# Survey ROV with lamps

**Who and why**
- Small contractors survey dams, quay walls and pipelines. They need a tethered underwater vehicle (ROV) that carries cameras, lamps and their own instruments, and that they can mend on deck with hand tools.

**In the water**
- Works at 500 m in fresh and sea water, IP68.
- Holds station in a current of 0.5 m/s from any side, and holds 30° of pitch or roll.
- Can still be steered in every direction if any one thruster stops.
- Drifts up, not down, when power is lost, with or without payload.

**Seeing**
- The main camera looks 50° above and below level while the vehicle stays level.
- At least 12,000 lm ahead, from lamps that can be set 500 mm off the centreline and are aimed by hand. A knock must not break them.

**Carries**
- CTD probe, 100 mm diameter, 660 long; Doppler log, 110 diameter, 324 long; fluorometer, 70 diameter, 150 long; altimeter, 52 diameter, 125 long.
- A further payload of 8 kg in air (about 3 kg in water), on M6 bolts at 50 mm pitch.

**Fits**
- Surface supply: 400 V DC, 3.7 kW. The tether is 11 mm thick and may be snatched with 2 kN.
- With lamps and tether off: within 1,000 long, 900 wide and 1,100 high.
- About 80 kg in air with its instruments, without the further payload. Lifted on one hook; the crew also lift it by its sides.

**Service**
- A thruster or camera is changed with hand keys, without opening the electronics.

**Making**
- 20 a year, by a small marine workshop. The volume pays for one simple mould at most.
- A premium product: a lost survey day matters more than the purchase price.

# The design

## What the depth and the deck ask

At 500 m the sea presses with 1,025 × 9.81 × 500 = 5.0 MPa. The tether may pull 2 kN. On the hook I allow 110 kg with payload, about 1,080 N, because my weight estimate is well above the 80 kg asked.

The worst current comes across the corner, on about 0.96 m². At 0.5 m/s and a drag factor of 1.2 that is 148 N.

## Eight thrusters, so that one may stop

Six thrusters can steer six ways, but none may fail. I use eight. Four lie level, toed 45°, with propellers 355 mm apart across and 555 along. They give surge, sway and yaw. Four above, 320 by 500 apart, give heave, roll and pitch. In each set any three still do the work.

Upright upper thrusters would blow onto the lower float. Leaned 35°, their jet axes pass about 105 mm outside its sides.

Against the corner current, one lower thruster pulls 150 N and the opposite one runs in reverse. If reverse gives half, that is 225 N against 148 N, and the rest is left for the tether.

## A thruster that feels no pressure

A dry motor would need a shaft seal that holds 5 MPa. I fill the can with oil and fit a bellows, so a plain lip seal is enough.

The motor gives 1.4 N m at 2,400 rpm, or 350 W. A 120 mm propeller in a duct needs at least 150^1.5 / (2√(1,000 × 0.0113)) = 273 W for 150 N, so 78% of the shaft power must reach the water. That needs a tank test, as small ducted propellers seldom reach it. The corner current asks for 99 N, or 42%; below that, propeller and duct must grow.

The motor drives directly, without a reducer. Two 6200 bearings carry the shaft, one taking thrust ahead and the other astern. At 150 N they last over 50,000 h: (5,100/255)³ million turns. Four propellers are right-handed and four left-handed, to balance their torques.

## Foam above and below

All the foam on top would make the vehicle very stable, and hard to tilt. Split between two floats and two trim blocks, the lift acts an estimated 25 mm above the centre of gravity. Holding 30° then takes 102 × 9.81 × 0.025 × 0.5 = 12.5 N m. The two upper thrusters that run forward give 2 × 123 N × 0.16 m = 39 N m. With the lower float's foam moved to the top, 30° would take about 50 N m.

The foam weighs 300 kg/m³ and crushes above 7 MPa. About 53 L of it lifts 37 kg. Twelve steel discs on four studs, each 0.28 kg in water, trim the vehicle. They come off for payload, and ten more go on for the sea.

## An open cage

Plate sides would be simpler to bolt up, but they would stand in the lower thrusters' jets. I weld a cage of 22 × 1.5 mm tube in 316 stainless steel, with drain holes.

The hook pulls on a deck plate under two cross beams, and a snatch can double the pull. The hoop's sides alone would then bend with the vehicle in the air: 114 N m at a drain hole, over 349 mm³, is 327 MPa against a yield of about 205. So each beam has a leg at both ends, welded to the side rail below. Rail and hoop are the same tube over the same span and share the pull, which leaves 163 MPa. The front beam takes two thirds of it: 712 N at each end × 255 mm, over 1,080 mm³, is 168 MPa. The beams are 5 mm thick, because at 4 mm that would be 210.

The tether's pull would bend the hoop alone: 2,000 × 440 / 4 / 464 = 474 MPa. A 30 mm square tube therefore shares the lug. Taken alone with free ends, it reaches nearly 200 MPa under the slanting pull. Its welded ends and the hoop relieve it.

## One pod for the electronics

48 V down the tether would mean 77 A. 400 V needs 9.3 A, and converters in the pod make 48 V and 24 V. Eight thrusters at their 8.5 A limit take 3,264 W; lamps, cameras and control take up to 312 W. With the converters' own 110 W that makes 3,686 W, which leaves almost nothing of the 3.7 kW for the tether's loss. On a long tether the thrusters can't all run at their limit. At 3.7 kW the supply sends 9.25 A, so each ohm in the tether costs 86 W. The control board is set for that loss and holds the thrusters' joint power to the rest: with 5 Ω, 3,700 − 428 − 312 − 110 = 2,850 W. That costs thrust only when most of them pull hard at once.

The pod is a 160 mm aluminium tube, 5.5 mm thick at its waists. Hoop stress there is 74 MPa. Buckling comes near 20 MPa even if the whole length were that thin. A cold plate leads the converters' heat, about 110 W, into the rear cap. The driver boards have only brass standoffs and still air; their temperature has yet to be worked out.

## Looking and lighting

The main camera turns 60° each way between two stop pins. It hangs within about 15 mm of its axis, so its weight asks for about 0.2 N m in air. The geared motor gives 3 N m. Two bearings carry the shaft, and the gearing's friction holds it without a brake. The motor's housing is oil-filled like the thrusters. A dome camera and a small pilot camera are fixed.

For the lamps, rigid brackets would break and sealed motor joints would add leaks. I buy ball-and-socket coolant-hose arms, which slip when hit. About 7° at each of 13 balls turns an arm from outward to ahead and leaves its lamp some 560 mm off the centreline. Four lamps give 16,000 lm. A fifth sits on a single ball at the port quarter.

## The instrument skid

The skid is polyethylene plate, which weighs almost nothing in water. Threads in its edges would strip, so the screws go into barrel nuts. Acetal clamps hold the CTD probe, the Doppler log and the fluorometer, the altimeter hangs on one screw, and twelve holes at 50 mm pitch take the payload.

## Making twenty a year

- **Mould:** 160 ducts a year are the one piece that pays for it. They are glass-filled PBT, with bore and outside drafted.
- **Printing:** propellers, posts and camera hangers are nylon powder prints, so struts can leave at any angle.
- **Turning:** cans, caps and housings are aluminium, bored from one end where seats must line up.
- **Laser and router:** flat steel is laser-cut; floats, skid plates and clamps are routed.

Nylon and acetal holders keep aluminium off the stainless cage. Each of the 17 housings they insulate has its own zinc button.

Motors, bearings, seals, windows, connectors, converters and arms are bought.

## Leads that a wrong socket can't harm

Thruster leads are 7 mm thick and most others 5 mm, tied to the cage clear of the ducts. Connectors come in five sizes, so no plug fits a socket that could harm it. The main camera's lead leaves along the tilt axis and only twists. The tether hangs by a grip and shackle, with a slack loop before its plug. There are no hoses; the oil stays sealed in the thrusters, the tilt unit and the skid's junction bottle.

## Building and mending

Weld the cage, then bolt on the lower float. Fit posts, thrusters and cameras, slide in the pod from aft, and close with the upper float. The skid is built aside and bolted on, and the lamp arms follow.

A lower thruster comes out with one ring screw and one plug, once the ties on its lead are cut. At the bow the main camera, and to port its stand too, must make room first. An upper one first needs the upper float off, on four M8 bolts, with the beacon's lead unplugged.

## Check against the brief

- **500 m, IP68:** to be pressure-tested, and the connectors must be bought for that depth. Of the dry housings' made pieces the front cap is the weakest: 91 MPa in its floor, about 180 at the hole edges, against 276.
- **Current and 30°:** to be tested; both rest on the 150 N.
- **One thruster stopped:** steering met by the layout; the remaining force is to be tested.
- **Drifts up:** estimated at 0.4 kg of lift in fresh water; pool test. Not shown at 500 m: losing 0.4 L of the foam's 53 to pressure and soaking would use that up. The foam maker's figure must settle the discs and the trim blocks' depth. In the sea, ten more discs leave only 0.2 kg; nine leave 0.4. The beams' legs and fifth millimetre weigh 0.55 kg in water, so the trim blocks are 103 mm deep; at 90 mm the vehicle would sink. With all discs off, a payload may weigh 3.8 kg in fresh water. A dense 8 kg block would sink it.
- **Camera:** met, 60° each way; near both ends the cage's bow tubes can show at the edge of the picture.
- **Lamps:** offset met. Of the LEDs' 16,000 lm, reflector and window may take a quarter at most; their loss has to be worked out. Holding and yielding to be tested.
- **Instruments and payload bolts:** met, but three leads cross the payload's place and must be laid around it.
- **Supply:** met by the control board, which keeps vehicle and tether together within 3.7 kW; the thrusters can't all run at their limit at once. To be tested with the real tether.
- **Tether snatch:** to be proof-loaded; the margin is thin, nearly 200 MPa against 205. Before that the square tube needs a 2 mm wall, for about 156 (it adds 0.2 kg in water, so one rear disc comes off), and a sideways pull on the lug must be calculated.
- **Size:** met, about 900 × 790 × 990 mm with arm roots and beacon aerial.
- **80 kg:** missed. I estimate 102 kg; steel cage, foam and instruments cost the rest. Will the buyer take that weight, which by hand asks for four people at about 25 kg each?
- **One hook:** met, at most 168 MPa when a snatch doubles the pull; to be proof-tested at twice the load.
- **Lifting by the sides:** met, 107 MPa in the side rail with the hands spread, and about 133 with all at its middle and the hoop helping, against 205.
- **Service:** met with hand keys, slower for the upper thrusters and those at the bow.
- **One mould:** met. Price not costed.

design.py (build123d, millimetres) builds the pieces and their assembly, and ends with product, the parts list, where each made piece names the folder of its shop programs. Part 1 of 4:

FILE: design.py
"""Tethered observation ROV: two floats on a tube cage, eight thrusters, tilting camera, four lamp arms and an instrument skid."""
import math
from collections import namedtuple

from build123d import *

# The bow points to -y and the port side to +x; the skid's feet stand on z = 0.

UP, DOWN = (Align.CENTER, Align.CENTER, Align.MIN), (Align.CENTER, Align.CENTER, Align.MAX)
SIDES = (1, -1)
CLEAR = {2: 2.4, 3: 3.4, 4: 4.5, 5: 5.5, 6: 6.6, 8: 9}  # ISO 273 clearance holes
COARSE = {2: 0.4, 3: 0.5, 4: 0.7, 5: 0.8, 6: 1, 8: 1.25, 10: 1.5}
WASHER = 1.6  # thickness of the M6 washers and the plain M8 ones
FINE = 1.5  # pitch of the bezels and metric ports
TAPER = 6  # length of the slope into a turned waist

# Cage
TUBE, TUBE_WALL, DRAIN = 22, 1.5, 4
COPE_END = 5.5  # a coped end stops this far short of the other tube's axis
TOP_Z, TOP_X, TOP_Y, TOP_R = 805, 330, 420, 110
KNEE, KNEE_ANGLE, KNEE_R = 33, 30, 66
LOW_Z, LOW_X, LOW_Y, LOW_R = 420, TOP_X - KNEE, TOP_Y - KNEE, TOP_R - KNEE
CORNER_X, CORNER_Y = TOP_X - TOP_R, TOP_Y - TOP_R
GUARD_X, UPRIGHT_Y, RAIL_Z = 187, 300, 690
HOOP_DRAIN, UPRIGHT_DRAIN = 50, 16  # an upright vents and drains through its inboard wall, this far from each hoop's axis
CROSS_Y, CROSS_T, CROSS_RISE, CROSS_FLAT, CROSS_TAPER = 100, 5, 14, 90, 240  # beams under the upper float that carry the lifting eye and the pod
PLATE, THICK_PLATE = 6, 8  # what is tapped M8 is cut from the thicker plate
GUSSET_Z = TOP_Z - PLATE / 2
GUSSET_EDGE, GUSSET_BOLT, GUSSET_FOOT = 34, 54, 62
UPPER_FOOT_HOLES = [(30, -16), (22, 16), (-22, 16), (-30, -16)]  # two rows, which take the thrust's moment as a couple
NOSE_W, NOSE_L, NOSE_FOOT_Y, NOSE_PITCH = 100, 84, -388, 56
DOME_FOOT_AT, DOME_FOOT_W, DOME_PITCH = (-52, -315), 28, 56
DECK_W, DECK_FROM, DECK_TO, DECK_Z = 150, -115, 190, TOP_Z - TUBE / 2 - PLATE
EYE_D, EYE_R, EYE_Y, EYE_H = 12, 30, -32, 170  # over the centre of gravity
STRAP_Y, STRAP_W, STRAP_TOP, STRAP_SLOTS, STRAP_SLOT_W = 215, 50, LOW_Z + PLATE / 2, [(44, 42), (124, 60)], 24
HANGER_W, HANGER_H, HANGER_BOLT_Z = 36, 62, 370
STERN_Y, STERN_X, STERN_BOX, STERN_WALL, STERN_R = 380, 262, 30, 1.5, 3  # square tube that shares the tether's pull with the hoop
STERN_Z = GUSSET_Z + THICK_PLATE + STERN_BOX / 2
LUG_EYE, LUG_R, LUG_LAP = (448, 834), 18, 12  # y and z of the tether lug's hole
SHACKLE_BAR, SHACKLE_GAP, SHACKLE_L, GRIP_DROP = 8, 14, 36, 26
TIE_W, TIE_T, TIE_NOTCH, NOSE_TIE_X, CORNER_TIE = 3.6, 1.2, 8, 25, 35
ANODE_T, BUTTON_ANODE, ANODE_STUD, ANODE_TAP = 10, (14, 8), (4, 5), 7.5  # each insulated aluminium housing has a button anode of its own

# Floats
UPPER_Z, UPPER_T, UPPER_LAP, UPPER_ROUND, OPENING_ROUND = TOP_Z + TUBE / 2, 64, 3, 12, 8
OPENING_D, OPENING_IN = 190, 85  # the openings lie on the corners' diagonals
SLEEVE_D, SLEEVE_L = 16, 70
LOWER_X, LOWER_Y, LOWER_R, LOWER_BEVEL = 260, 372, 60, 26
LOWER_Z = LOW_Z - PLATE / 2 - SLEEVE_L
GROOVE_PLAY = 4  # between the upper float and what it covers
BUTTONS, BUTTON_D, BUTTON_T = [(side * 195, -378) for side in SIDES], 32, 4  # spare fixing points under the upper float, each closed by a washer
# The wells and the two trim floats put the lift high and over the centre of gravity, and make the vehicle just float in fresh water
UPPER_WELL, LOWER_WELLS, WELL_R = ((0, 232), 110, 225, 52), [((0, 25), 440, 340, 15), ((0, 291), 460, 98, 56)], 42  # place, width, length and depth
TRIM_FLOAT, TRIM_FLOAT_X = (190, 176, 103), 212
WELL_HOLE, WELL_HOLE_AT, DRAIN_AT = 30, (-80, -110), LOWER_WELLS[1][0]  # the first is the way for the skid's cable too
WEIGHT_D, WEIGHT_T, WEIGHT_STUD = 80, 8, 80  # a weight is 0.28 kg in water, and a stud takes six; sea water asks for ten more
WEIGHT_STACKS = {(170, -70): 1, (-170, -70): 2, (170, 150): 3, (-170, 150): 6}  # level in fresh water without payload
STRIP_X, STRIP_W, STRIP_T, STRIP_NOSE, STRIP_H, STRIP_SCREW, STRIP_BORE, STRIP_SINK = 172, 35, 18, 12, 60, 42, 18, 10
INSERT_D, INSERT_L, INSERT_DEEP = 12, 20, 25

# Thruster, along z from the propeller's plane
CAN_D, CAN_MOUTH, CAN_SEAL, CAN_GROOVE_D, CAN_CORD, CAN_RING_Z, SPIGOT_L = 62, 56.3, 55.3, 53, 1.5, 11.5, 14
CAN_SCREW_Z, CAN_SCREW_ANGLES, CAN_SINK, SPIGOT_TAP = 4.5, (90, 210, 330), 6.9, 7  # the cap is pushed in without turning, and three sunk screws hold it
NOSE_Z, MOUTH_Z, TAIL_Z, COLLAR_D, COLLAR_PCD = -19, -127, -137, 42, 33
STATOR_D, STATOR_BORE, STACK, STACK_Z, WINDING, SLOTS, POLES, AIR_GAP = 54, 31, 45, -51, 6, 12, 10, 0.6
SHAFT_D, ROTOR_SEAT, SEAL_D, SEAL_W = 10, 14, 22, 7
K5, SLIP, SEAL_PRESS = 0.005, 0.03, 0.2  # a shaft's bearing seat over size, its other seats under size, and a lip seal's rubber rim over size
MAIN_BEARING = (10, 30, 9, 16.4)  # 6200: bore, outside, width, inner ring
FRONT_BEARING_Z, REAR_BEARING_Z, END_PLAY = -42, -113, 0.3
TAIL_PORT, PORT_THREAD, PORT_DEEP, LEAD_HOLE, TAIL_ANODE = 20.5, 10, 14, 5, (0, -20)
STATOR_SOCKET = (22, 300, STACK_Z - STACK - WINDING - 5)  # radius, angle and height of the keyed socket that ends the windings and Hall wires
PROP_D, PROP_PITCH, BLADES, HUB_D, HUB_Z, HUB_SEAT, PIN_Z = 120, 110, 4, 38, -10, 11, -8
BLADE_ROWS = [(15, 22, 5.5), (38, 38, 4), (62, 46, 2.4)]  # radius, chord, thickness
DUCT_D, DUCT_BORE, DUCT_L, DUCT_WALL, BELL_Z, RIM_Z, STRUTS, STRUT_CHORD, COLLAR_WEB = 140, 123, 56, 4, 8, 24.5, 4, 11, 4
LEAN, UPPER_DUCT_Z = 35, 835
LOWER_POST_X, LOWER_AXIS_Z, TOE = 240, 502, 45
GRIP_Z = -88  # where a post grips the can
RING_WALL, RING_W, RING_PLAY, FOOT_T, FOOT_RIM, EAR, EAR_T, POST_SLIT, LOWER_PITCH, STAND_PITCH, STAND_X = 6, 30, 0.35, 10 - WASHER, 11, 14, 17, 3, 52, 66, 44

# Cameras and lamps, along z from the bezel's face
Housing = namedtuple("Housing", "body barrel bezel lip window thick bore length floor tail cord cone throat screw pitch port anode")
CAMERA = Housing(body=96, barrel=88, bezel=108, lip=4, window=92, thick=20, bore=76, length=130, floor=14, tail=78, cord=2, cone=16, throat=46, screw=3, pitch=56, port=0, anode=(26, 0))
PILOT = Housing(body=38, barrel=38, bezel=46, lip=3, window=34, thick=8, bore=26, length=58, floor=12, tail=32, cord=1.5, cone=0, throat=0, screw=2, pitch=19, port=-5.5, anode=(10, 0))
LAMP = Housing(body=60, barrel=60, bezel=68, lip=3, window=56, thick=12, bore=46, length=62, floor=22, tail=52, cord=1.5, cone=18, throat=20, screw=3, pitch=30, port=18, anode=(4, 17))
BEZEL_GRIP = 12
LAMP_ARM_X = -8
CUT_OUT, CUT_OUT_X = (7, 15, 3.5), -15.5  # thermal switch on each lamp's floor
TILT_AT, TILT_X, TILT_DOWN, TILT_RANGE, TILT_BEHIND = (21, -323, 601), 82, 50, 60, 55
DOME_AT, DOME_DOWN, DOME_GRIP, DOME_RISE = (-118, -372, 690), 10, -75, 18
PILOT_AT, PILOT_DOWN, PILOT_GRIP, PILOT_RING_W = (-24, -366, 707), 35, -38, 20  # beside and behind the main camera's line of sight
BEACON_AT, BEACON_D, BEACON_H, BEACON_LEAD = (25, -350), 44, 165, (-22, -312)
PLUG_HOLE = 22  # lets a lead's plug through the upper float

# Tilt unit, along z from its nose
TILT_MOUTH, TILT_L, TILT_ROOM, COVER_STEP, TILT_PORT_X, BLEED_AT, TILT_ANODE = 20, 184, 44, 54, 13, (-1, -17), (4, 17)
TILT_GRIP = TILT_MOUTH  # the stand's ring grips nose and cover together, over their screws
TILT_SHAFT, TILT_COLLAR, TILT_SHAFT_OUT, TILT_PIN_Z, SHAFT_PIN, SHAFT_PIN_Z = 12, 14.5, 28, -18, 3, 28
OUT_BEARING, OUT_BEARING_Z = (12, 28, 8, 17.1), 11  # 6001
IN_BEARING, CARRIER_Z = (12, 21, 5, 14.9), 33  # 6801
CARRIER_PILOT, CARRIER_D, CARRIER_PCD, MOTOR_Z = 38, 52, 45, 43
MOTOR_D, MOTOR_GEAR, MOTOR_CAN, MOTOR_ENC, MOTOR_BOSS, MOTOR_PCD, MOTOR_SHAFT, MOTOR_E = 36, 39.5, 57, 14, 22, 28, 8, 20
MOTOR_END = MOTOR_Z + MOTOR_GEAR + MOTOR_CAN + MOTOR_ENC
MOTOR_SOCKET = (13.5, 330, MOTOR_END + 2.5)  # radius, angle and height of the motor's and encoder's keyed socket
CRADLE_T, CRADLE_WALL, CRADLE_HUB, LEAD_IN = 25, 10, 30, 1
STOP_PIN, STOP_R, STOP_DEEP, STOP_LUG = 5, 24, 10, (10, 27)  # two pins end the tilt, and the encoder is zeroed against one

# Lamp arms: 3/4 inch ball-and-socket segments
BALL_R, SEGMENT_WALL, SEGMENT_PITCH, SOCKET_GRIP, SWING = 14, 1.6, 23, 0.1, 22
TWIST = 30  # of one ball, with the lamp's lead in place
ARM_THREAD, ARM_THREAD_L, ARM_TAP, ROOT_L, TIP_L = 16, 10, 15, 19, 22
ROOT_PIN, ROOT_PIN_DEEP = 4, 5  # locks the root's thread; the root is drilled through the block once the arm is turned to its place
BLOCK_L, BLOCK_W, BLOCK_H, BLOCK_CAP, BLOCK_GAP, BLOCK_PITCH = 34, 50, 30, 16, 0.5, 35
# upright, height, heading of the root, roll of the lamp, and the bend at each ball about x and y
ARMS = [
    ((TOP_X, -UPRIGHT_Y), 735, 25, 100, [(8, 12), (13, 5), (14, 0), (14, -2), (14, -3), (14, -2), (14, -2), (8, 0), (3, 1), (1, 3), (0, 5), (3, 6), (7, 7)]),
    ((TOP_X, -UPRIGHT_Y), 525, 15, 120, [(-1, 13), (0, 9), (4, 2), (8, -4), (11, -8), (11, -8), (12, -7), (11, -4), (10, 1), (10, 6), (9, 10), (10, 10), (11, 8)]),
    ((-TOP_X, -UPRIGHT_Y), 735, 155, 75, [(2, -11), (3, -6), (2, 1), (-1, 7), (-8, 7), (-14, 3), (-14, 0), (-14, -1), (-14, -1), (-14, 1), (-14, 3), (-14, 4), (-13, 6)]),
    ((-TOP_X, -UPRIGHT_Y), 525, 145, 285, [(-8, -4), (-7, -1), (-5, 2), (-5, 5), (-5, 7), (-6, 8), (-7, 9), (-7, 10), (-8, 9), (-9, 7), (-11, 2), (-14, -3), (-13, -6)]),
    ((TOP_X, UPRIGHT_Y), 525, 70, 300, [(0, 16)]),
]

# Electronics pod, along y
POD_D, POD_BORE, POD_SEAL, POD_FROM, POD_L, POD_Z, POD_PCD, POD_SCREWS = 160, 144, 145, -80, 400, 696, 152.5, 4
POD_WAIST, POD_WAISTS = 155, [(365, 272), (262, 165), (135, 28)]  # measured from the rear end; the lands between them carry the saddles and stiffen the wall
CAP_DOWEL, DOWEL_L, CAP_POCKET_D, CAP_POCKET = 3, 16, 128, 12
CAP_FLANGE, CAP_SPIGOT, CAP_CORD, CAP_GROOVES, CAP_GROOVE_W, CAP_GROOVE_D, CAP_RING = 10, 22, 3.5, (-13, -22), 4.8, 139.4, 139
SOCKET_THREAD, SOCKET_L, SOCKET_TAP, PLUG_END, DEPTH_THREAD, DEPTH_PITCH = 12, 12, 16, 52, 13.16, 1.337  # the depth sensor's port is G1/4
THRUSTER_PORTS, LAMP_PORTS = (9, 5, 16, 20, 8, 6, 17, 19), (1, 0, 3, 4, 15)  # counted over the front cap, then the rear one
BEACON_PORT, SKID_PORT, PILOT_PORT, DOME_PORT, CAMERA_PORT, TILT_PORT, TETHER_PORT, COMPASS_PORT = 2, 7, 10, 11, 12, 13, 14, 18
# Each kind of circuit has a connector of its own size, so that no plug fits a socket that could harm it
Connector = namedtuple("Connector", "socket plug thread flats barrel rating ports")
CONNECTORS = [Connector("Tether socket", "Tether plug", 16, 22, 20, "5-pin with leading earth, 600 V 15 A", (TETHER_PORT,)),
              Connector("Bulkhead socket", "Cable plug", SOCKET_THREAD, 17, 15, "3 + 5-pin, 300 V 15 A", THRUSTER_PORTS),
              Connector("Tilt socket", "Tilt plug", SOCKET_THREAD, 17, 14, "6-pin, 300 V 5 A", (TILT_PORT,)),
              Connector("Signal socket", "Signal plug", SOCKET_THREAD, 17, 13, "4-pin, 300 V 5 A", (BEACON_PORT, SKID_PORT, PILOT_PORT, DOME_PORT, CAMERA_PORT, COMPASS_PORT)),
              Connector("Lamp socket", "Lamp plug", SOCKET_THREAD, 17, 12, "2-pin, 300 V 5 A", LAMP_PORTS)]
TETHER_KIND, THRUSTER_KIND, TILT_KIND, SIGNAL_KIND, LAMP_KIND = CONNECTORS
polar = lambda r, angle: (round(r * math.cos(math.radians(angle)), 1), round(r * math.sin(math.radians(angle)), 1))
FRONT_PORTS = [polar(52, 18 + 36 * k) for k in range(10)] + [polar(22, 45 + 90 * k) for k in range(4)]
REAR_PORTS = [polar(54, angle) for angle in (90, 158, 202, 240, 270, 300, 338)]
DEPTH_PORT, VENT_PORT, EARTH_AT, FRONT_EARTH_AT, CAP_ANODE_AT, BLIND_TAP = polar(54, 22), polar(24, 270), (42, 47), (0, 37), (0, 12), 10
# The front cap's leads end in a drawer plug, which finds its socket on the tray as the cap is pushed home
DRAWER_W, DRAWER_WAY, DRAWER_PLUG_T, DRAWER_SOCKET_T, DRAWER_WIPE, DRAWER_EAR, DRAWER_PITCH, DRAWER_POST, DRAWER_STUD = 90, 38, 14, 18, 1, 4, 112, 30, 8
DRAWER_Y = POD_FROM + CAP_SPIGOT - CAP_POCKET + DRAWER_POST + DRAWER_PLUG_T
DRAWER_FOOT_PITCH, DRAWER_FOOT_Y, GUIDE_PIN, GUIDE_L = 48, 1, 5, 12
COMPASS_T = 4  # the compass stands on the rear strap, 230 from the nearest motor or 48 V lead
SADDLE_Y = (-60, 170)
TRAY_T, TRAY_W, TRAY_L, TRAY_GAP, TRAY_WINDOW_Y, TRAY_WINDOW, TRAY_RELIEF = 5, 142, 304, 2, -153, (100, 22), (92, 100)
COLD_T, COLD_W, COLD_L, FLANGE_T, FLANGE_W, FLANGE_H, FLANGE_SCREW_Z, FLANGE_SCREW_X = 12, 132, 140, 8, 80, 37, 28, (-28, 0, 28)  # leads the converters' 110 W into the rear cap
COLD_HOLES = [(x, y) for x in (-56, 56) for y in (-45, -107)]
MODULE_X, MODULE_Y, MODULE_L, MODULE_W, MODULE_T, MODULE_PITCH = 41, -82, 111, 36, 9, 101
BOARD_T, STANDOFF, STUD = 1.6, 8, 4
DRIVER_W, DRIVER_L, DRIVER_Y = 124, 136, (-230, -76)
DRIVER_HOLES = [(x, y) for x in (-57, 57) for y in (-62, 0, 62)]
CHANNELS = [(-28, 36), (28, 36), (-28, -36), (28, -36)]
MOTOR_PLUG, HALL_PLUG, DRIVER_INLET, DRIVER_LINK = (-4, 25), (17.5, 26), (-22, 0), (22, 0)  # the first two are measured from their channel
CONTROL_W, CONTROL_L, CONTROL_Y = 104, 116, -232
CONTROL_HOLES = [(x, y) for x in (-47, 47) for y in (-53, 0, 53)]
CONTROL_PLUGS = {"inlet": (0, 51), "front link": (26, 51), "rear link": (-26, 51), "modem": (-44, 34), "depth": (-44, 12), "side lamp": (44, 36),
                 "lamp 1": (32, -51), "lamp 2": (44, -30), "lamp 3": (-32, -51), "lamp 4": (-44, -30), "tilt": (44, -14), "skid": (44, 16), "beacon": (-44, -14),
                 "pilot camera": (16, -51), "main camera": (0, -51), "dome camera": (-16, -51), "compass": (10, -20), "front leak": (-12, 51), "rear leak": (12, 51)}

# Skid
SKID_X, SIDE_T, SKID_FRONT, SKID_REAR, SKID_TOP = 270, 20, -408, 400, 385
SIDE_OUTLINE = [(SKID_FRONT, SKID_TOP, 8), (SKID_FRONT, 100, 110), (-328, 0, 25), (-262, 0, 10), (-243, 13, 10), (-165, 13, 10), (-145, 0, 10), (-45, 0, 10), (-26, 13, 10),
                (70, 13, 10), (90, 0, 10), (205, 0, 25), (SKID_REAR, 175, 60), (SKID_REAR, SKID_TOP, 20)]  # y, z, radius
SIDE_WINDOWS = [[(-300, 192, 12), (-190, 42, 120), (72, 42, 14), (-25, 192, 150)], [(15, 192, 12), (135, 38, 35), (205, 38, 40), (243, 95, 60), (225, 192, 25)]]
HAND_SLOT, HAND_SLOT_Y, HAND_SLOT_Z = (150, 28), (-135, 130), 336
BEAM_T, RIB_T, NOTCH_X, NOTCH_Z, SLAB_TOP, SLAB_T = 30, 20, 195, 310, 305, 15
BARREL_D, BARREL_L, BARREL_IN, BARREL_BOLT = 10, 15, 25, 7  # every screw in a plate's edge takes a barrel nut
SLAB_Z, SLAB_FRONT, SLAB_REAR, FRONT_LOW = SLAB_TOP - SLAB_T, SKID_FRONT + BEAM_T, 355, 235
FRONT_OUTLINE = [(-SKID_X, SKID_TOP - 5, 0), (-SKID_X, 230, 0), (-245, 230, 0), (-235, 272, 45), (-80, 272, 7), (-80, FRONT_LOW, 4), (SKID_X, FRONT_LOW, 0), (SKID_X, SKID_TOP - 5, 0),
                 (NOTCH_X, SKID_TOP - 5, 0), (NOTCH_X, NOTCH_Z, 7), (-NOTCH_X, NOTCH_Z, 7), (-NOTCH_X, SKID_TOP - 5, 0)]  # x, z, radius
FRONT_SCREW_Z, SLAB_SCREW_Y, SKID_GRIP = (290, 360), (-250, -20), 18
MEMBER_Y, MEMBER_Z, MEMBER_SCREW_X, MEMBER_SCREW_Z = (160, 345), 226, (-100, 200), 272
MEMBER_OUTLINE = [(-SKID_X, SLAB_Z, 0), (-SKID_X, 254, 0), (-150, 254, 20), (-125, MEMBER_Z, 10), (SKID_X, MEMBER_Z, 0), (SKID_X, SLAB_Z, 0)]
KEEL_X, KEEL_Z, KEEL_FROM, KEEL_TO, KEEL_SCREW_Y = -163, 248, -305, MEMBER_Y[0] - RIB_T / 2, (-260, 110)
SLAB_WINDOWS = [(-45, -215, 180, 250), (175, -145, 90, 110), (-220, -155, 60, 130), (15, -25, 300, 70), (-220, 95, 60, 90),
                (-25, 255, 220, 130), (195, 255, 100, 130), (-205, 275, 90, 90)]  # x, y, width, length
PAYLOAD_Y, PAYLOAD_PITCH = 80, 50  # twelve M6 bolt holes for the payload, under the middle of the trim weights
Clamp = namedtuple("Clamp", "bore wall drop pitch lug toe", defaults=[0])
CLAMP_T, CLAMP_SLIT, CLAMP_LUG, CLAMP_JAW, TOE_T, TOE_END = 15, 6, 16, 11, 8, 13
CTD_X, CTD_Z, CTD_D, CTD_FROM, CTD_CAP, CTD_TO, CTD_CLAMP_Y = -208, 198, 100, -370, -235, 290, (-320, 200)
DVL_Y, DVL_Z, DVL_D, DVL_FROM, DVL_TO, DVL_HEAD, DVL_FACE, DVL_DIP, DVL_CLAMP_X = -172, 228, 110, -62, 262, 102, 68, 36, (76, 108)
BOTTLE_Y, BOTTLE_Z, BOTTLE_D, BOTTLE_FROM, BOTTLE_TO, BOTTLE_CLAMP_X = -316, 232, 70, 72, 262, (160, 225)
SPLICE_L = 80
FLUORO_Y, FLUORO_FROM, FLUORO_TO, FLUORO_CLAMP_X = 85, 105, 255, 215
SOUNDER_AT, SOUNDER_D, SOUNDER_L = (115, 250), 52, 125
SADDLE = Clamp(POD_D, 12, DECK_Z - POD_Z, 124, 0)
CTD_CLAMP = Clamp(CTD_D, 10, SLAB_Z - CTD_Z, 96, 14)
DVL_CLAMP = Clamp(DVL_D, 10, SLAB_Z - DVL_Z, 110, 0)
BOTTLE_CLAMP = Clamp(BOTTLE_D, 10, SLAB_Z - BOTTLE_Z, 70, -14, BOTTLE_Y - SKID_FRONT - BEAM_T / 2)  # its toe is screwed under the front plate
GUARD_AT, GUARD_T, GUARD_R, GUARD_L, GUARD_H, GUARD_TAB, GUARD_FLANGE = (-144, -385, 105), 2, 2, 255, 60, (100, 82), 45
GUARD_SCREWS, GUARD_SCREW_Z = (112, 240), 34
PINGER_Y, PINGER_Z, PINGER_REACH, PINGER_W, PINGER_T, PINGER_R, PINGER_LEG = 272, 130, 128, 40, 3, 4, 65
PINGER_SCREWS, PINGER_BOLTS = (-82, -114), (28, 52)


# Sketches that several pieces share

def half_section(outside, inside=None):
    """The section of a turned piece. Both lists run down the axis as (diameter, z); a third number is the radius of an arc to that point."""
    inside = inside or [(0, outside[0][1]), (0, outside[-1][1])]
    ring = [*outside, *inside[::-1]]
    with BuildSketch(Plane.XZ, mode=Mode.PRIVATE) as section:
        with BuildLine():
            for a, b in zip(ring, ring[1:] + ring[:1]):
                ends = (a[0] / 2, a[1]), (b[0] / 2, b[1])
                if len(b) == 3:
                    RadiusArc(*ends, b[2])
                elif ends[0] != ends[1]:
                    Line(*ends)
        make_face()
    return section.sketch


def outline(corners, plane=Plane.XY):
    """A polygon through (x, y, radius), each corner rounded by its own radius."""
    with BuildSketch(plane, mode=Mode.PRIVATE) as shape:
        Polygon(*[corner[:2] for corner in corners], align=None)
        for x, y, radius in corners:
            if radius:
                fillet(shape.vertices().sort_by_distance((x, y, 0))[0], radius)
    return shape.sketch


def angle_section(thick, radius, base, flange):
    """Sheet with one square bend, seen along x: the base runs to -y, the flange rises from y = 0."""
    return outline([(-base, 0, 0), (0, 0, radius + thick), (0, flange, 0), (-thick, flange, 0), (-thick, thick, radius), (-base, thick, 0)], Plane.YZ)


def facing(point, way):
    return Location(Plane(point, z_dir=way))


def pair(pitch):
    return [(side * pitch / 2, 0) for side in SIDES]


def circle_of(diameter, count, start=0):
    return [(diameter / 2 * math.cos(a), diameter / 2 * math.sin(a)) for a in (math.radians(start + 360 * k / count) for k in range(count))]


# Cage

def hoop_half(half_x, half_y, radius):
    with BuildPart() as hoop:
        with BuildLine() as path:
            FilletPolyline((-half_x, 0), (-half_x, -half_y), (half_x, -half_y), (half_x, 0), radius=radius)
        with BuildSketch(Plane((-half_x, 0, 0), z_dir=(0, -1, 0))):
            Circle(TUBE / 2)
            Circle(TUBE / 2 - TUBE_WALL, mode=Mode.SUBTRACT)
        sweep(path=path.line)
        with Locations(*[(side * half_x, -HOOP_DRAIN) for side in SIDES]):
            Cylinder(DRAIN / 2, 2 * TUBE, mode=Mode.SUBTRACT)
    return hoop.part


def make_upper_hoop_half():
    return hoop_half(TOP_X, TOP_Y, TOP_R)


def make_lower_hoop_half():
    return hoop_half(LOW_X, LOW_Y, LOW_R)


BAY = TOP_Z - LOW_Z
SHIN = KNEE / math.sin(math.radians(KNEE_ANGLE))
THIGH = BAY - SHIN * math.cos(math.radians(KNEE_ANGLE))
UPRIGHT_DRAINS = [facing((-UPRIGHT_DRAIN, TUBE / 2, 0), (0, 1, 0)), Pos(-BAY, KNEE) * Rot(0, 0, -KNEE_ANGLE) * facing((UPRIGHT_DRAIN, TUBE / 2, 0), (0, 1, 0))]


def make_upright():
    knee, foot = Vector(-THIGH, 0), Vector(-BAY, KNEE)
    with BuildPart() as upright:
        with BuildLine() as path:
            FilletPolyline((-COPE_END, 0), knee, foot - (foot - knee).normalized() * COPE_END, radius=KNEE_R)
        with BuildSketch(Plane.YZ.offset(-COPE_END)):
            Circle(TUBE / 2)
            Circle(TUBE / 2 - TUBE_WALL, mode=Mode.SUBTRACT)
        sweep(path=path.line)
        with Locations((0, 0), foot):
            Cylinder(TUBE / 2, 2 * TUBE, mode=Mode.SUBTRACT)
        with Locations(*UPRIGHT_DRAINS):
            Hole(DRAIN / 2, TUBE / 2)
    return upright.part


def make_side_rail():
    with BuildPart() as tube:
        with BuildSketch(Plane.YZ):
            Circle(TUBE / 2)
            Circle(TUBE / 2 - TUBE_WALL, mode=Mode.SUBTRACT)
        extrude(amount=UPRIGHT_Y - COPE_END, both=True)
        with Locations(*pair(2 * UPRIGHT_Y)):
            Cylinder(TUBE / 2, 2 * TUBE, mode=Mode.SUBTRACT)
        Cylinder(DRAIN / 2, 2 * TUBE, mode=Mode.SUBTRACT)
    return tube.part


def make_cross_beam():
    edge = TUBE / 2
    half = [(TOP_X - COPE_END, -edge), (TOP_X - COPE_END, edge), (CROSS_TAPER, edge), (CROSS_FLAT, edge + CROSS_RISE)]
    with BuildPart() as beam:
        with BuildSketch():
            Polygon(*half, *[(-x, y) for x, y in half[::-1]], align=None)
            with Locations(*pair(2 * (TOP_X - COPE_END))):
                Rectangle(TUBE, TOP_Z - RAIL_Z - COPE_END, align=(Align.CENTER, Align.MAX))  # legs, through which the side rails share the hook's pull with the hoop
            with Locations(*[(side * TOP_X, y) for side in SIDES for y in (0, RAIL_Z - TOP_Z)]):
                Circle(TUBE / 2, mode=Mode.SUBTRACT)
        extrude(amount=CROSS_T)
    return beam.part


GUSSET_TAPS = [(GUSSET_BOLT, 0, 8), *[(GUSSET_FOOT - y, x, 6) for x, y in UPPER_FOOT_HOLES]]


def make_corner_gusset():
    reach = TOP_R - TUBE / 2
    with BuildPart() as gusset:
        with BuildSketch():
            Circle(reach)
            Polygon((GUSSET_EDGE, -GUSSET_EDGE), (reach, -reach), (reach + 1, 0), (reach, reach), (GUSSET_EDGE, GUSSET_EDGE), align=None, mode=Mode.INTERSECT)
            for x, y, thread in GUSSET_TAPS:
                with Locations((x, y)):
                    Circle(thread / 2, mode=Mode.SUBTRACT)
            with Locations(*[polar(reach, side * CORNER_TIE) for side in SIDES]):
                Circle(TIE_NOTCH / 2, mode=Mode.SUBTRACT)
        extrude(amount=THICK_PLATE)
    return gusset.part


NOSE_TAPS = [*[(PILOT_AT[0] + x, NOSE_FOOT_Y, 6) for x, _ in pair(NOSE_PITCH)], *[(DOME_FOOT_AT[0], DOME_FOOT_AT[1] + y, 6) for y, _ in pair(DOME_PITCH)]]


def make_nose_lug():
    front, tip = TUBE / 2 - TOP_Y, DOME_FOOT_AT[1] + DOME_PITCH / 2 + 14
    inner, outer = [DOME_FOOT_AT[0] + side * DOME_FOOT_W / 2 for side in SIDES]
    with BuildPart() as lug:
        extrude(outline([(outer, front, 0), (NOSE_W / 2, front, 0), (NOSE_W / 2, front + NOSE_L, 15), (inner, front + NOSE_L, 6), (inner, tip, 10), (outer, tip, 10)]), PLATE)
        for x, y, size in [*NOSE_TAPS, (*BEACON_AT, CLEAR[6]), (NOSE_TIE_X, front, TIE_NOTCH)]:
            with Locations((x, y)):
                Hole(size / 2)
    return lug.part


SADDLE_HOLES = [(x, y) for y in SADDLE_Y for x, _ in pair(SADDLE.pitch)]


def make_deck_plate():
    with BuildPart() as deck:
        with BuildSketch():
            with Locations((0, (DECK_FROM + DECK_TO) / 2)):
                RectangleRounded(DECK_W, DECK_TO - DECK_FROM, 12)
            with Locations(*SADDLE_HOLES):
                Circle(CLEAR[6] / 2, mode=Mode.SUBTRACT)
            with Locations(*[(side * EYE_R, EYE_Y) for side in SIDES]):
                Circle(EYE_D / 2 + 0.2, mode=Mode.SUBTRACT)
            with Locations((0, 55), (0, 145)):
                RectangleRounded(92, 60, 15, mode=Mode.SUBTRACT)
        extrude(amount=PLATE)
    return deck.part


def make_lifting_eye():
    with BuildPart() as eye:
        with BuildLine(Plane.XZ) as path:
            Line((-EYE_R, 0), (-EYE_R, EYE_H - EYE_R))
            ThreePointArc((-EYE_R, EYE_H - EYE_R), (0, EYE_H), (EYE_R, EYE_H - EYE_R))
            Line((EYE_R, EYE_H - EYE_R), (EYE_R, 0))
        with BuildSketch():
            with Locations((-EYE_R, 0)):
                Circle(EYE_D / 2)
        sweep(path=path.line)
    return eye.part


STRAP_TAPS = [*[(side * (LOWER_POST_X + x), y, 6) for side in SIDES for x, y in circle_of(LOWER_PITCH, 2, 90 - TOE)],
              *[(side * STAND_X + x, 0, 6) for side in SIDES for x, _ in pair(STAND_PITCH)]]


def make_strap():
    with BuildPart() as strap:
        with BuildSketch():
            Rectangle(2 * LOW_X - TUBE, STRAP_W)
            for x, y, thread in STRAP_TAPS:
                with Locations((x, y)):
                    Circle(thread / 2, mode=Mode.SUBTRACT)
            with Locations(*pair(2 * STRIP_X)):
                Circle(CLEAR[8] / 2, mode=Mode.SUBTRACT)
            for x, length in STRAP_SLOTS:
                with Locations(*pair(2 * x)):
                    SlotOverall(length, STRAP_SLOT_W, mode=Mode.SUBTRACT)
        extrude(amount=PLATE)
    return strap.part


HANGER_TAPS = [(0, HANGER_BOLT_Z - STRAP_TOP + PLATE, 8)]


def make_skid_hanger():
    with BuildPart() as hanger:
        extrude(outline([(-HANGER_W / 2, 0, 0), (-HANGER_W / 2, -HANGER_H, 15), (HANGER_W / 2, -HANGER_H, 15), (HANGER_W / 2, 0, 0)]), THICK_PLATE)
        with Locations(HANGER_TAPS[0][:2]):
            Hole(HANGER_TAPS[0][2] / 2)
    return hanger.part


def make_stern_beam():
    with BuildPart() as beam:
        with BuildSketch(Plane.YZ):
            RectangleRounded(STERN_BOX, STERN_BOX, STERN_R)
            RectangleRounded(STERN_BOX - 2 * STERN_WALL, STERN_BOX - 2 * STERN_WALL, STERN_R - STERN_WALL, mode=Mode.SUBTRACT)
        extrude(amount=STERN_X, both=True)
    return beam.part


LUG_FRONT, LUG_TOP = STERN_Y - STERN_BOX / 2 - LUG_LAP, LUG_EYE[1] + LUG_R


def make_tether_lug():
    """Sits astride the stern beam and the hoop; its x is the vehicle's y, and its y the height."""
    aft, low = LUG_EYE[0] + LUG_R, STERN_Z - STERN_BOX / 2 + STERN_R
    with BuildPart() as lug:
        with BuildSketch():
            add(outline([(LUG_FRONT, low, 0), (LUG_FRONT, LUG_TOP, 8), (aft, LUG_TOP, LUG_R), (aft, LUG_EYE[1] - 14, 12), (TOP_Y + TUBE / 2, TOP_Z + 2, 0), (TOP_Y - TUBE / 2, TOP_Z + 2, 0), (STERN_Y + STERN_BOX / 2, low, 0)]))
            with Locations((STERN_Y, STERN_Z)):
                Rectangle(STERN_BOX, STERN_BOX, mode=Mode.SUBTRACT)
            with Locations((TOP_Y, TOP_Z)):
                Circle(TUBE / 2, mode=Mode.SUBTRACT)
            with Locations(LUG_EYE):
                Circle(CLEAR[8] / 2, mode=Mode.SUBTRACT)
        extrude(amount=PLATE)
    return lug.part


# Floats

OPENINGS = [(sx * (CORNER_X - OPENING_IN * math.sqrt(0.5)), sy * (CORNER_Y - OPENING_IN * math.sqrt(0.5))) for sy in SIDES for sx in SIDES]
UPPER_BOLTS = [(sx * (CORNER_X + GUSSET_BOLT * math.sqrt(0.5)), sy * (CORNER_Y + GUSSET_BOLT * math.sqrt(0.5))) for sy in SIDES for sx in SIDES]
LOWER_BOLTS = [(sx * STRIP_X, sy * STRAP_Y) for sx in SIDES for sy in SIDES]
SLEEVE_HOLE = SLEEVE_D + 0.5


UPPER_GROOVES = [*[((0, side * CROSS_Y), 2 * CROSS_TAPER + 20, 22, CROSS_RISE + 2) for side in SIDES],  # place, width, length and depth
                 ((0, STERN_Y), 2 * (STERN_X + GROOVE_PLAY), STERN_BOX + 2 * GROOVE_PLAY, STERN_Z + STERN_BOX / 2 + 2 - UPPER_Z),
                 ((0, TOP_Y), PLATE + 2 * GROOVE_PLAY, 2 * (TOP_Y - LUG_FRONT + 2 * GROOVE_PLAY), LUG_TOP + 2 - UPPER_Z)]
GROOVE_R, VENTS = 6.5, [UPPER_WELL[0], *[(0, side * CROSS_Y) for side in SIDES]]  # the vents let the air out
INSERT_HOLE, WELL_FLOOR = INSERT_D + 0.2, SLEEVE_L - LOWER_WELLS[0][3]


def recess(at, width, length, radius, z=0):
    with BuildSketch(Plane.XY.offset(z), mode=Mode.PRIVATE) as shape:
        with Locations(at):
            RectangleRounded(width, length, radius)
    return shape.sketch


def make_upper_float():
    with BuildPart() as slab:
        with BuildSketch():
            RectangleRounded(2 * (TOP_X + UPPER_LAP), 2 * (TOP_Y + UPPER_LAP), TOP_R + UPPER_LAP)
            with Locations(*OPENINGS):
                Circle(OPENING_D / 2, mode=Mode.SUBTRACT)
        extrude(amount=UPPER_T)
        fillet(slab.faces().sort_by(Axis.Z)[-1].outer_wire().edges(), UPPER_ROUND)
        fillet([edge for wire in slab.faces().sort_by(Axis.Z)[-1].inner_wires() for edge in wire.edges()], OPENING_ROUND)
        with BuildSketch():
            with Locations(*UPPER_BOLTS, *VENTS):
                Circle(SLEEVE_HOLE / 2)
            with Locations(BEACON_LEAD):
                Circle(PLUG_HOLE / 2)
            with Locations(BEACON_AT):
                Circle(BEACON_D / 2 + 1)
            with Locations((0, EYE_Y)):
                SlotOverall(2 * (EYE_R + EYE_D), 2 * EYE_D)
        extrude(amount=UPPER_T, mode=Mode.SUBTRACT)
        for *size, depth in UPPER_GROOVES:
            extrude(recess(*size, GROOVE_R), depth, mode=Mode.SUBTRACT)
        extrude(recess(*UPPER_WELL[:3], WELL_R), UPPER_WELL[3], mode=Mode.SUBTRACT)
        with Locations(*BUTTONS):
            Cylinder(INSERT_HOLE / 2, INSERT_DEEP, align=UP, mode=Mode.SUBTRACT)
    return slab.part


def make_trim_float():
    with BuildPart() as block:
        extrude(recess((0, 0), *TRIM_FLOAT[:2], WELL_R), TRIM_FLOAT[2])
        fillet(block.edges().group_by(Axis.Z)[-1], UPPER_ROUND)
    return block.part


def make_lower_float():
    with BuildPart() as slab:
        with BuildSketch():
            RectangleRounded(2 * LOWER_X, 2 * LOWER_Y, LOWER_R)
        extrude(amount=SLEEVE_L)
        chamfer(slab.edges().group_by(Axis.Z)[0], LOWER_BEVEL)
        for *size, depth in LOWER_WELLS:
            extrude(recess(*size, WELL_R, SLEEVE_L), -depth, mode=Mode.SUBTRACT)
        with Locations(*LOWER_BOLTS, DRAIN_AT):
            Hole(SLEEVE_HOLE / 2)
        with Locations(WELL_HOLE_AT):
            Hole(WELL_HOLE / 2)
        with Locations(*[facing((sx * STRIP_X, sy * LOWER_Y, STRIP_SCREW), (0, sy, 0)) for sx in SIDES for sy in SIDES], *[Pos(*at, WELL_FLOOR) for at in WEIGHT_STACKS]):
            Cylinder(INSERT_HOLE / 2, INSERT_DEEP, align=DOWN, mode=Mode.SUBTRACT)
    return slab.part


SLEEVE_OUTSIDE = [(SLEEVE_D - 1, SLEEVE_L), (SLEEVE_D, SLEEVE_L - 0.5), (SLEEVE_D, 0.5), (SLEEVE_D - 1, 0)]
SLEEVE_INSIDE = [(CLEAR[8], SLEEVE_L), (CLEAR[8], 0)]


def make_float_sleeve():
    with BuildPart() as sleeve:
        revolve(half_section(SLEEVE_OUTSIDE, SLEEVE_INSIDE), Axis.Z)
    return sleeve.part


def make_rub_strip():
    half = [(LOWER_Y - LOWER_BEVEL + 3, 0, 5), (LOWER_Y, LOWER_BEVEL - 3, 5), (LOWER_Y, STRIP_H, 0), (LOWER_Y + STRIP_NOSE, STRIP_H, 3),
            (LOWER_Y + STRIP_NOSE, 18, 20), (LOWER_Y - 24, -STRIP_T, 20)]
    with BuildPart() as strip:
        extrude(outline([*half, *[(-x, y, r) for x, y, r in half[::-1]]]), STRIP_W / 2, both=True)
        with Locations(*[facing((side * STRAP_Y, -STRIP_T, 0), (0, -1, 0)) for side in SIDES]):
            CounterBoreHole(CLEAR[8] / 2, STRIP_BORE / 2, STRIP_SINK, STRIP_T)
        with Locations(facing((0, STRIP_SCREW, 0), (1, 0, 0))):
            Hole(CLEAR[6] / 2)
    return strip.part


# Thruster

def mouth(z):
    """The mouth of a can whose rim lies at z: the O-ring passes the screw holes in a wider step, and a cone leads it into its seat."""
    return [(CAN_SEAL, z + SPIGOT_L + 1), (CAN_SEAL, z + 9.3), (CAN_MOUTH, z + 8), (CAN_MOUTH, z + 0.5), (CAN_MOUTH + 1, z)]


SPIGOT_D = CAN_MOUTH - 0.1


def spigot(z):
    """What is pushed into that mouth: a land with the O-ring's groove, and a step that takes the screws."""
    land, ring = CAN_SEAL - 0.1, z + CAN_RING_Z
    return [(land - 0.6, z + SPIGOT_L), (land, z + SPIGOT_L - 0.3), (land, ring + 1), (CAN_GROOVE_D, ring + 1), (CAN_GROOVE_D, ring - 1), (land, ring - 1),
            (land, z + 8), (SPIGOT_D, z + 7.5), (SPIGOT_D, z), (CAN_D, z)]


def round_mouth(z, d):
    """The places of the three screws of a mouth at z, on that diameter; each faces outward."""
    return [Rot(0, 0, angle) * facing((d / 2, 0, z + CAN_SCREW_Z), (1, 0, 0)) for angle in CAN_SCREW_ANGLES]


def on_circle(radius, angle, z):
    """A place on a circle about z, with its y along the circle."""
    return Rot(0, 0, angle) * Pos(radius, 0, z)


BEARING_SEAT = FRONT_BEARING_Z + MAIN_BEARING[2]
STATOR_SEAT, TIGHT_SEAT = STATOR_D + 0.05, MAIN_BEARING[1] - 0.02  # a glue gap, and N7 for the bearing that takes the thrust
CAN_OUTSIDE = [(COLLAR_D - 1, NOSE_Z), (COLLAR_D, NOSE_Z - 0.5), (COLLAR_D, NOSE_Z - 7), (CAN_D, NOSE_Z - 27, 30), (CAN_D, MOUTH_Z + 0.5), (CAN_D - 1, MOUTH_Z)]
CAN_INSIDE = [(SEAL_D + 1, NOSE_Z), (SEAL_D, NOSE_Z - 1), (SEAL_D, NOSE_Z - SEAL_W - 0.5), (13, NOSE_Z - SEAL_W - 0.5), (13, BEARING_SEAT + 1), (27, BEARING_SEAT + 1), (27, BEARING_SEAT),
              (TIGHT_SEAT, BEARING_SEAT), (TIGHT_SEAT, FRONT_BEARING_Z + 0.5), (MAIN_BEARING[1] + 1, FRONT_BEARING_Z), (STATOR_D - 3, FRONT_BEARING_Z), (STATOR_D - 3, STACK_Z),
              (STATOR_SEAT, STACK_Z), (STATOR_SEAT, MOUTH_Z + SPIGOT_L + 2), *mouth(MOUTH_Z)]
COLLAR_HOLES, COLLAR_TAP = circle_of(COLLAR_PCD, STRUTS, 45), 7.5


def make_thruster_can():
    with BuildPart() as can:
        revolve(half_section(CAN_OUTSIDE, CAN_INSIDE), Axis.Z)
        with Locations(*[(x, y, NOSE_Z) for x, y in COLLAR_HOLES]):
            Hole(1.5, COLLAR_TAP)
        with Locations(*round_mouth(MOUTH_Z, CAN_D)):
            CounterSinkHole(CLEAR[3] / 2, CAN_SINK / 2, 5, 90)
    return can.part


BOSS_Z = REAR_BEARING_Z + MAIN_BEARING[2]
TAIL_OUTSIDE = [(34, BOSS_Z), (35, BOSS_Z - 0.5), (35, MOUTH_Z + SPIGOT_L), *spigot(MOUTH_Z), (CAN_D, TAIL_Z + 3), (CAN_D - 6, TAIL_Z, 3)]
TAIL_INSIDE = [(MAIN_BEARING[1] + 1, BOSS_Z), (MAIN_BEARING[1], BOSS_Z - 0.5), (MAIN_BEARING[1], REAR_BEARING_Z - END_PLAY), (24, REAR_BEARING_Z - END_PLAY), (24, TAIL_Z + 18), (0, TAIL_Z + 18), (0, TAIL_Z)]
TAIL_PORTS = pair(2 * TAIL_PORT)


def make_tail_cap():
    with BuildPart() as cap:
        revolve(half_section(TAIL_OUTSIDE, TAIL_INSIDE), Axis.Z)
        with Locations(*[(x, y, TAIL_Z) for x, y in TAIL_PORTS]):
            Cylinder(PORT_THREAD / 2, PORT_DEEP, align=UP, mode=Mode.SUBTRACT)
            Cylinder(LEAD_HOLE / 2, BOSS_Z - TAIL_Z, align=UP, mode=Mode.SUBTRACT)
        with Locations((*TAIL_ANODE, TAIL_Z)):
            Cylinder(ANODE_STUD[0] / 2, ANODE_TAP, align=UP, mode=Mode.SUBTRACT)
        with Locations(*round_mouth(MOUTH_Z, SPIGOT_D)):
            Cylinder(1.5, SPIGOT_TAP, align=DOWN, mode=Mode.SUBTRACT)
    return cap.part


SHAFT_TIP, ROTOR_Z, PROP_THREAD, DRIVE_PIN, DRIVE_PIN_L, HUB_BORE = 22, STACK_Z + 2, 6, 3, 26, SHAFT_D + 0.2
SHOULDER_Z = HUB_SEAT - 0.2  # the nut nips the hub by 0.2, and then its washer stands on the shaft's shoulder
SEAL_TRACK, JOURNAL, GLUE_SEAT = SHAFT_D - SLIP, SHAFT_D + K5, ROTOR_SEAT - SLIP
SHAFT_OUTSIDE = [(PROP_THREAD - 1.6, SHAFT_TIP), (PROP_THREAD, SHAFT_TIP - 0.8), (PROP_THREAD, SHOULDER_Z + 2), (4.6, SHOULDER_Z + 2), (4.6, SHOULDER_Z), (SHAFT_D - 1.2, SHOULDER_Z), (SEAL_TRACK, SHOULDER_Z - 2),
                 (SEAL_TRACK, BEARING_SEAT), (JOURNAL, BEARING_SEAT), (JOURNAL, FRONT_BEARING_Z), (16, FRONT_BEARING_Z), (16, ROTOR_Z), (GLUE_SEAT, ROTOR_Z), (GLUE_SEAT, BOSS_Z + 0.5),
                 (ROTOR_SEAT - 1, BOSS_Z), (JOURNAL, BOSS_Z), (JOURNAL, REAR_BEARING_Z + 0.5), (SHAFT_D - 1, REAR_BEARING_Z)]


def make_propeller_shaft():
    with BuildPart() as shaft:
        revolve(half_section(SHAFT_OUTSIDE), Axis.Z)
        with Locations(facing((0, 0, PIN_Z), (1, 0, 0))):
            Hole(DRIVE_PIN / 2)
    return shaft.part


def make_stator_stack():
    with BuildPart() as stack:
        Cylinder(STATOR_D / 2, STACK, align=DOWN)
        Hole(STATOR_BORE / 2)
        with PolarLocations(STATOR_BORE / 2, SLOTS):
            Box(2.4, 1.6, STACK, align=DOWN, mode=Mode.SUBTRACT)  # slot mouths
    return stack.part


def make_stator_winding():
    with BuildPart() as winding:
        with BuildSketch(Plane.XY, Plane.XY.offset(-STACK - WINDING)):
            Circle(STATOR_D / 2 - 2.5)
            Circle(STATOR_BORE / 2 + 1.5, mode=Mode.SUBTRACT)
        extrude(amount=WINDING)
        with Locations(on_circle(*STATOR_SOCKET[:2], -STACK - WINDING)):
            Box(5, 10, 8, align=(Align.CENTER, Align.MIN, Align.MAX))
    return winding.part


def make_rotor():
    with BuildPart() as rotor:
        Cylinder(STATOR_BORE / 2 - AIR_GAP, STACK + 4, align=DOWN)
        Hole(ROTOR_SEAT / 2)
        with PolarLocations(STATOR_BORE / 2 - AIR_GAP, POLES):
            Box(6, 0.6, STACK + 4, align=DOWN, mode=Mode.SUBTRACT)  # between the magnets
    return rotor.part


def propeller(hand):
    with BuildPart() as blade:
        for radius, chord, thick in BLADE_ROWS:
            with BuildSketch(Plane.YZ.offset(radius)):
                Ellipse(chord / 2, thick / 2, rotation=hand * math.degrees(math.atan2(PROP_PITCH, 2 * math.pi * radius)))
        loft()
        Cylinder(PROP_D / 2, DUCT_L, mode=Mode.INTERSECT)
    with BuildPart() as prop:
        revolve(half_section([(26, SHAFT_TIP - 3), (HUB_D, HUB_SEAT - 2, 20), (HUB_D, HUB_Z)],
                             [(21, SHAFT_TIP - 3), (21, HUB_SEAT), (HUB_BORE, HUB_SEAT), (HUB_BORE, HUB_Z + 0.5), (HUB_BORE + 1, HUB_Z)]), Axis.Z)
        with PolarLocations(0, BLADES, 45):
            add(blade.part)
        with Locations((0, 0, PIN_Z + DRIVE_PIN / 2)):
            Box(DRIVE_PIN_L + 2, DRIVE_PIN + 0.2, 6, align=DOWN, mode=Mode.SUBTRACT)  # takes the drive pin
    return prop.part


def make_right_propeller():
    return propeller(1)


def make_left_propeller():
    return propeller(-1)


def make_duct():
    """A moulded nozzle with a bell mouth. Its bore and struts part on the plane of the can's nose, its outside at the rim."""
    throat, rim, end = DUCT_BORE / 2, DUCT_D / 2, DUCT_L / 2
    with BuildPart() as strut:
        with BuildSketch(Plane.YZ.offset(COLLAR_D / 2 + 1.5)):
            with Locations((0, NOSE_Z)):
                Ellipse(DUCT_WALL / 2, STRUT_CHORD / 2)
        extrude(amount=throat - COLLAR_D / 2)
    with BuildPart() as duct:
        with BuildSketch(Plane.XZ):
            with BuildLine():
                inner = Polyline((throat + 0.3, 1.5 - end), (throat, NOSE_Z), (throat + 0.7, BELL_Z))
                outer = Line((throat + DUCT_WALL - 0.3, 1.5 - end), (throat + DUCT_WALL + 0.7, BELL_Z))
                TangentArc(inner @ 1, (rim - 3.5, end), tangent=inner % 1)
                TangentArc(outer @ 1, (rim, RIM_Z), tangent=outer % 1)
                Polyline((rim - 3.5, end), (rim - 1, end), (rim, end - 1), (rim, RIM_Z))
                ThreePointArc(inner @ 0, (throat + DUCT_WALL / 2, -end), outer @ 0)
            make_face()
        revolve(axis=Axis.Z)
        revolve(half_section([(COLLAR_D + 2, NOSE_Z + COLLAR_WEB), (COLLAR_D + 7, NOSE_Z), (COLLAR_D + 6.6, NOSE_Z - 6)],
                             [(SEAL_D - 3.8, NOSE_Z + COLLAR_WEB), (SEAL_D - 4, NOSE_Z), (COLLAR_D + 0.3, NOSE_Z), (COLLAR_D + 0.6, NOSE_Z - 6)]), Axis.Z)
        with PolarLocations(0, STRUTS):
            add(strut.part)
        with Locations(*COLLAR_HOLES):
            Hole(CLEAR[3] / 2)
    return duct.part


def ear_x(bore):
    return -bore / 2 - RING_WALL - EAR / 2 + 1


def oval_foot(pitch, width):
    with BuildSketch(mode=Mode.PRIVATE) as foot:
        SlotOverall(pitch + 2 * FOOT_RIM, width)
    return foot.sketch, pair(pitch)


def post(ring, bore, width, foot, holes, strut):
    """A foot for M6 screws on z = 0, a tapered strut, and a slit ring at the place given, with its ears toward that place's -x."""
    reach = ring.position - Vector(0, 0, FOOT_T / 2)
    with BuildPart() as piece:
        with Locations(facing((0, 0, FOOT_T / 2), reach)):
            Cone(strut[0] / 2, strut[1] / 2, reach.length, align=UP)
        split(bisect_by=Plane.XY.offset(1))
        extrude(foot, FOOT_T, dir=(0, 0, 1))
        with Locations(*holes):
            Cylinder(CLEAR[6] / 2, 2 * FOOT_T, mode=Mode.SUBTRACT)
        with Locations(ring):
            Cylinder(bore / 2 + RING_WALL, width)
            with Locations((ear_x(bore) + 2, 0)):
                Box(EAR + 4, EAR_T, width - 6)
            Cylinder((bore + RING_PLAY) / 2, 3 * width, mode=Mode.SUBTRACT)
            with Locations((ear_x(bore), 0)):
                Box(3 * EAR, POST_SLIT, width + 2, mode=Mode.SUBTRACT)
                Cylinder(CLEAR[5] / 2, EAR_T + 2, rotation=(90, 0, 0), mode=Mode.SUBTRACT)
    return piece.part


UPPER_FOOT = Pos(GUSSET_FOOT, 0, 0) * Rot(180, 0, 90)  # these two from the gusset

UPPER_THRUSTER = Pos(-OPENING_IN, 0, UPPER_DUCT_Z - GUSSET_Z) * Rot(0, -LEAN, 0)
LOWER_THRUSTER = Pos(-GRIP_Z, 0, LOWER_AXIS_Z - STRAP_TOP) * Rot(0, 90, 0)  # from its foot


def make_upper_post():
    foot = outline([(x + math.copysign(FOOT_RIM, x), y + math.copysign(FOOT_RIM, y), FOOT_RIM) for x, y in UPPER_FOOT_HOLES])
    with BuildPart() as piece:
        add(post(UPPER_FOOT.inverse() * UPPER_THRUSTER * Pos(0, 0, GRIP_Z), CAN_D, RING_W, foot, UPPER_FOOT_HOLES, (30, 28)))
        with Locations((0, GUSSET_FOOT - GUSSET_BOLT)):
            Cylinder(CLEAR[8] / 2 + 0.5, 2, align=UP, mode=Mode.SUBTRACT)  # room for the tip of the float's bolt
    return piece.part


def make_lower_post():
    return post(LOWER_THRUSTER * Pos(0, 0, GRIP_Z), CAN_D, RING_W, *oval_foot(LOWER_PITCH, 46), (36, 22))


# Cameras and lamps

def seat_z(h):
    return -h.lip - h.thick


def ring_step(h):
    return h.window - 2 * h.cord - 1


def housing_outside(h):
    seat, ledge, end = seat_z(h), seat_z(h) - 0.75 * h.cord, seat_z(h) - BEZEL_GRIP
    relief = [(h.barrel, end - TAPER)] if h.barrel < h.body else [(h.body - 2.4, end), (h.body - 2.4, end - 2.5), (h.body, end - 2.5)]
    return [(ring_step(h), seat), (ring_step(h), ledge), (h.body - 2, ledge), (h.body, ledge - 1), (h.body, end), *relief,
            (h.barrel, 1.5 * (h.barrel - h.tail) - h.length), (h.tail, -h.length, 2.5 * (h.barrel - h.tail))]


def housing_inside(h):
    seat, floor = seat_z(h), h.floor - h.length
    step = [(h.bore, seat - h.cone - 0.2), (h.bore - 3, seat - h.cone - 0.2), (h.bore - 3, floor)] if h.cone else [(h.bore, floor)]
    return [(h.bore + 1, seat), (h.bore, seat - 0.5), *step, (0, floor), (0, -h.length)]


def bezel_outside(h):
    return [(h.bezel - 4, 0), (h.bezel, -2, 2), (h.bezel, seat_z(h) - BEZEL_GRIP + 2), (h.bezel - 4, seat_z(h) - BEZEL_GRIP)]


def bezel_inside(h):
    seat = seat_z(h)
    return [(h.bore + 7, 0), (h.bore + 4, -1.5), (h.bore + 4, -h.lip), (h.window + 0.4, -h.lip), (h.window + 0.4, seat + 3), (h.body + 0.4, seat + 3), (h.body + 0.4, seat),
            (h.body, seat), (h.body, seat - BEZEL_GRIP + 0.5), (h.body + 1, seat - BEZEL_GRIP)]


def cone_outside(h):
    seat = seat_z(h) - 0.2
    return [(h.bore - 0.2, seat), (h.bore - 0.2, seat - h.cone + 0.5), (h.bore - 1.2, seat - h.cone)]


def cone_inside(h):
    seat = seat_z(h) - 0.2
    return [(h.bore - 3, seat), (h.throat, seat - h.cone + 1), (h.throat, seat - h.cone)]


def floor_holes(h):
    return circle_of(h.pitch, 2, 90)


def floor_tap(h):
    return 2 * h.screw + 0.5


def housing(h, arm_x=None):
    with BuildPart() as cup:
        revolve(half_section(housing_outside(h), housing_inside(h)), Axis.Z)
        with Locations(*[(x, y, h.floor - h.length) for x, y in floor_holes(h)]):
            Cylinder(h.screw / 2, floor_tap(h), align=DOWN, mode=Mode.SUBTRACT)
        with Locations((*h.anode, -h.length)):
            Cylinder(ANODE_STUD[0] / 2, ANODE_TAP, align=UP, mode=Mode.SUBTRACT)
        with Locations((h.port, 0, -h.length)):
            Cylinder(PORT_THREAD / 2, h.floor if arm_x is None else PORT_DEEP, align=UP, mode=Mode.SUBTRACT)
            Cylinder(LEAD_HOLE / 2, h.floor, align=UP, mode=Mode.SUBTRACT)
        if arm_x is not None:
            with Locations((arm_x, 0, -h.length)):
                Cylinder(ARM_THREAD / 2, ARM_TAP, align=UP, mode=Mode.SUBTRACT)
    return cup.part


def turned(outside, inside=None):
    with BuildPart() as piece:
        revolve(half_section(outside, inside), Axis.Z)
    return piece.part


def make_camera_housing():
    return housing(CAMERA)


def make_pilot_housing():
    return housing(PILOT)


def make_lamp_housing():
    return housing(LAMP, LAMP_ARM_X)


def make_camera_bezel():
    return turned(bezel_outside(CAMERA), bezel_inside(CAMERA))


def make_pilot_bezel():
    return turned(bezel_outside(PILOT), bezel_inside(PILOT))


def make_lamp_bezel():
    return turned(bezel_outside(LAMP), bezel_inside(LAMP))


def make_lens_ring():
    return turned(cone_outside(CAMERA), cone_inside(CAMERA))


def make_lamp_reflector():
    return turned(cone_outside(LAMP), cone_inside(LAMP))


def make_window(h):
    return turned([(h.window, -h.lip), (h.window, seat_z(h))])


def make_dome():
    h = CAMERA
    with BuildPart() as dome:
        revolve(half_section([(0, DOME_RISE), (h.bore + 2, -h.lip, 46), (h.window, -h.lip), (h.window, seat_z(h))]), Axis.Z)
        with Locations((0, 0, DOME_RISE - 46)):
            Sphere(35, mode=Mode.SUBTRACT)
    return dome.part


def make_camera_module(h, body, lens):
    floor, front = h.floor - h.length, seat_z(h) - max(h.cone - 2, 2)
    with BuildPart() as module:
        with Locations((0, 0, floor)):
            Cylinder(h.pitch / 2 + 1.3 * h.screw, 3, align=UP)
            Box(body, body, 0.65 * (front - floor), align=UP)
            Cylinder(lens / 2, front - floor, align=UP)
        with Locations((h.port, 0, floor)):
            Cylinder(3.5, 8, align=UP, mode=Mode.SUBTRACT)  # the socket for its lead
        with Locations((0, 0, front)):
            Cone(lens / 4, lens / 2 - 1.5, lens / 8, align=DOWN, mode=Mode.SUBTRACT)
        with Locations(*floor_holes(h)):
            Hole(CLEAR[h.screw] / 2)
    return module.part


def make_led_module():
    with BuildPart() as led:
        with Locations((0, 0, LAMP.floor - LAMP.length)):
            with BuildSketch(Plane.XY.offset(LAMP.floor - LAMP.length)):
                SlotOverall(LAMP.pitch + 9, 22, rotation=90)
            extrude(amount=3)
            Cylinder(8, 4.5, align=UP)
        with Locations(*floor_holes(LAMP)):
            Hole(CLEAR[3] / 2)
    return led.part


def make_thermal_switch():
    with BuildPart() as switch:
        Box(*CUT_OUT, align=UP)
        fillet(switch.edges().filter_by(Axis.Y).group_by(Axis.Z)[-1], 1)
    return switch.part


def looking(point, down):
    """The place of a camera whose bezel lies at the point, and which looks ahead and so many degrees down."""
    return Pos(*point) * Rot(90 + down, 0, 0)


MAIN_CAMERA = looking(TILT_AT, TILT_DOWN) * Pos(0, 0, TILT_BEHIND)
DOME_CAMERA, PILOT_CAMERA = looking(DOME_AT, DOME_DOWN), looking(PILOT_AT, PILOT_DOWN)
TILT_UNIT = MAIN_CAMERA * Pos(TILT_X, 0, -TILT_BEHIND) * Rot(0, 90, 0)
TILT_FOOT, TILT_RING = Pos(STAND_X, -STRAP_Y, STRAP_TOP), Pos(*TILT_AT) * Pos(TILT_X + TILT_GRIP, 0, 0) * Rot(0, 90, 0)
DOME_FOOT, DOME_RING = Pos(*DOME_FOOT_AT, GUSSET_Z) * Rot(180, 0, 90), DOME_CAMERA * Pos(0, 0, DOME_GRIP) * Rot(0, 0, 90)
PILOT_FOOT, PILOT_RING = Pos(PILOT_AT[0], NOSE_FOOT_Y, GUSSET_Z) * Rot(180, 0, 0), PILOT_CAMERA * Pos(0, 0, PILOT_GRIP) * Rot(0, 0, 180)
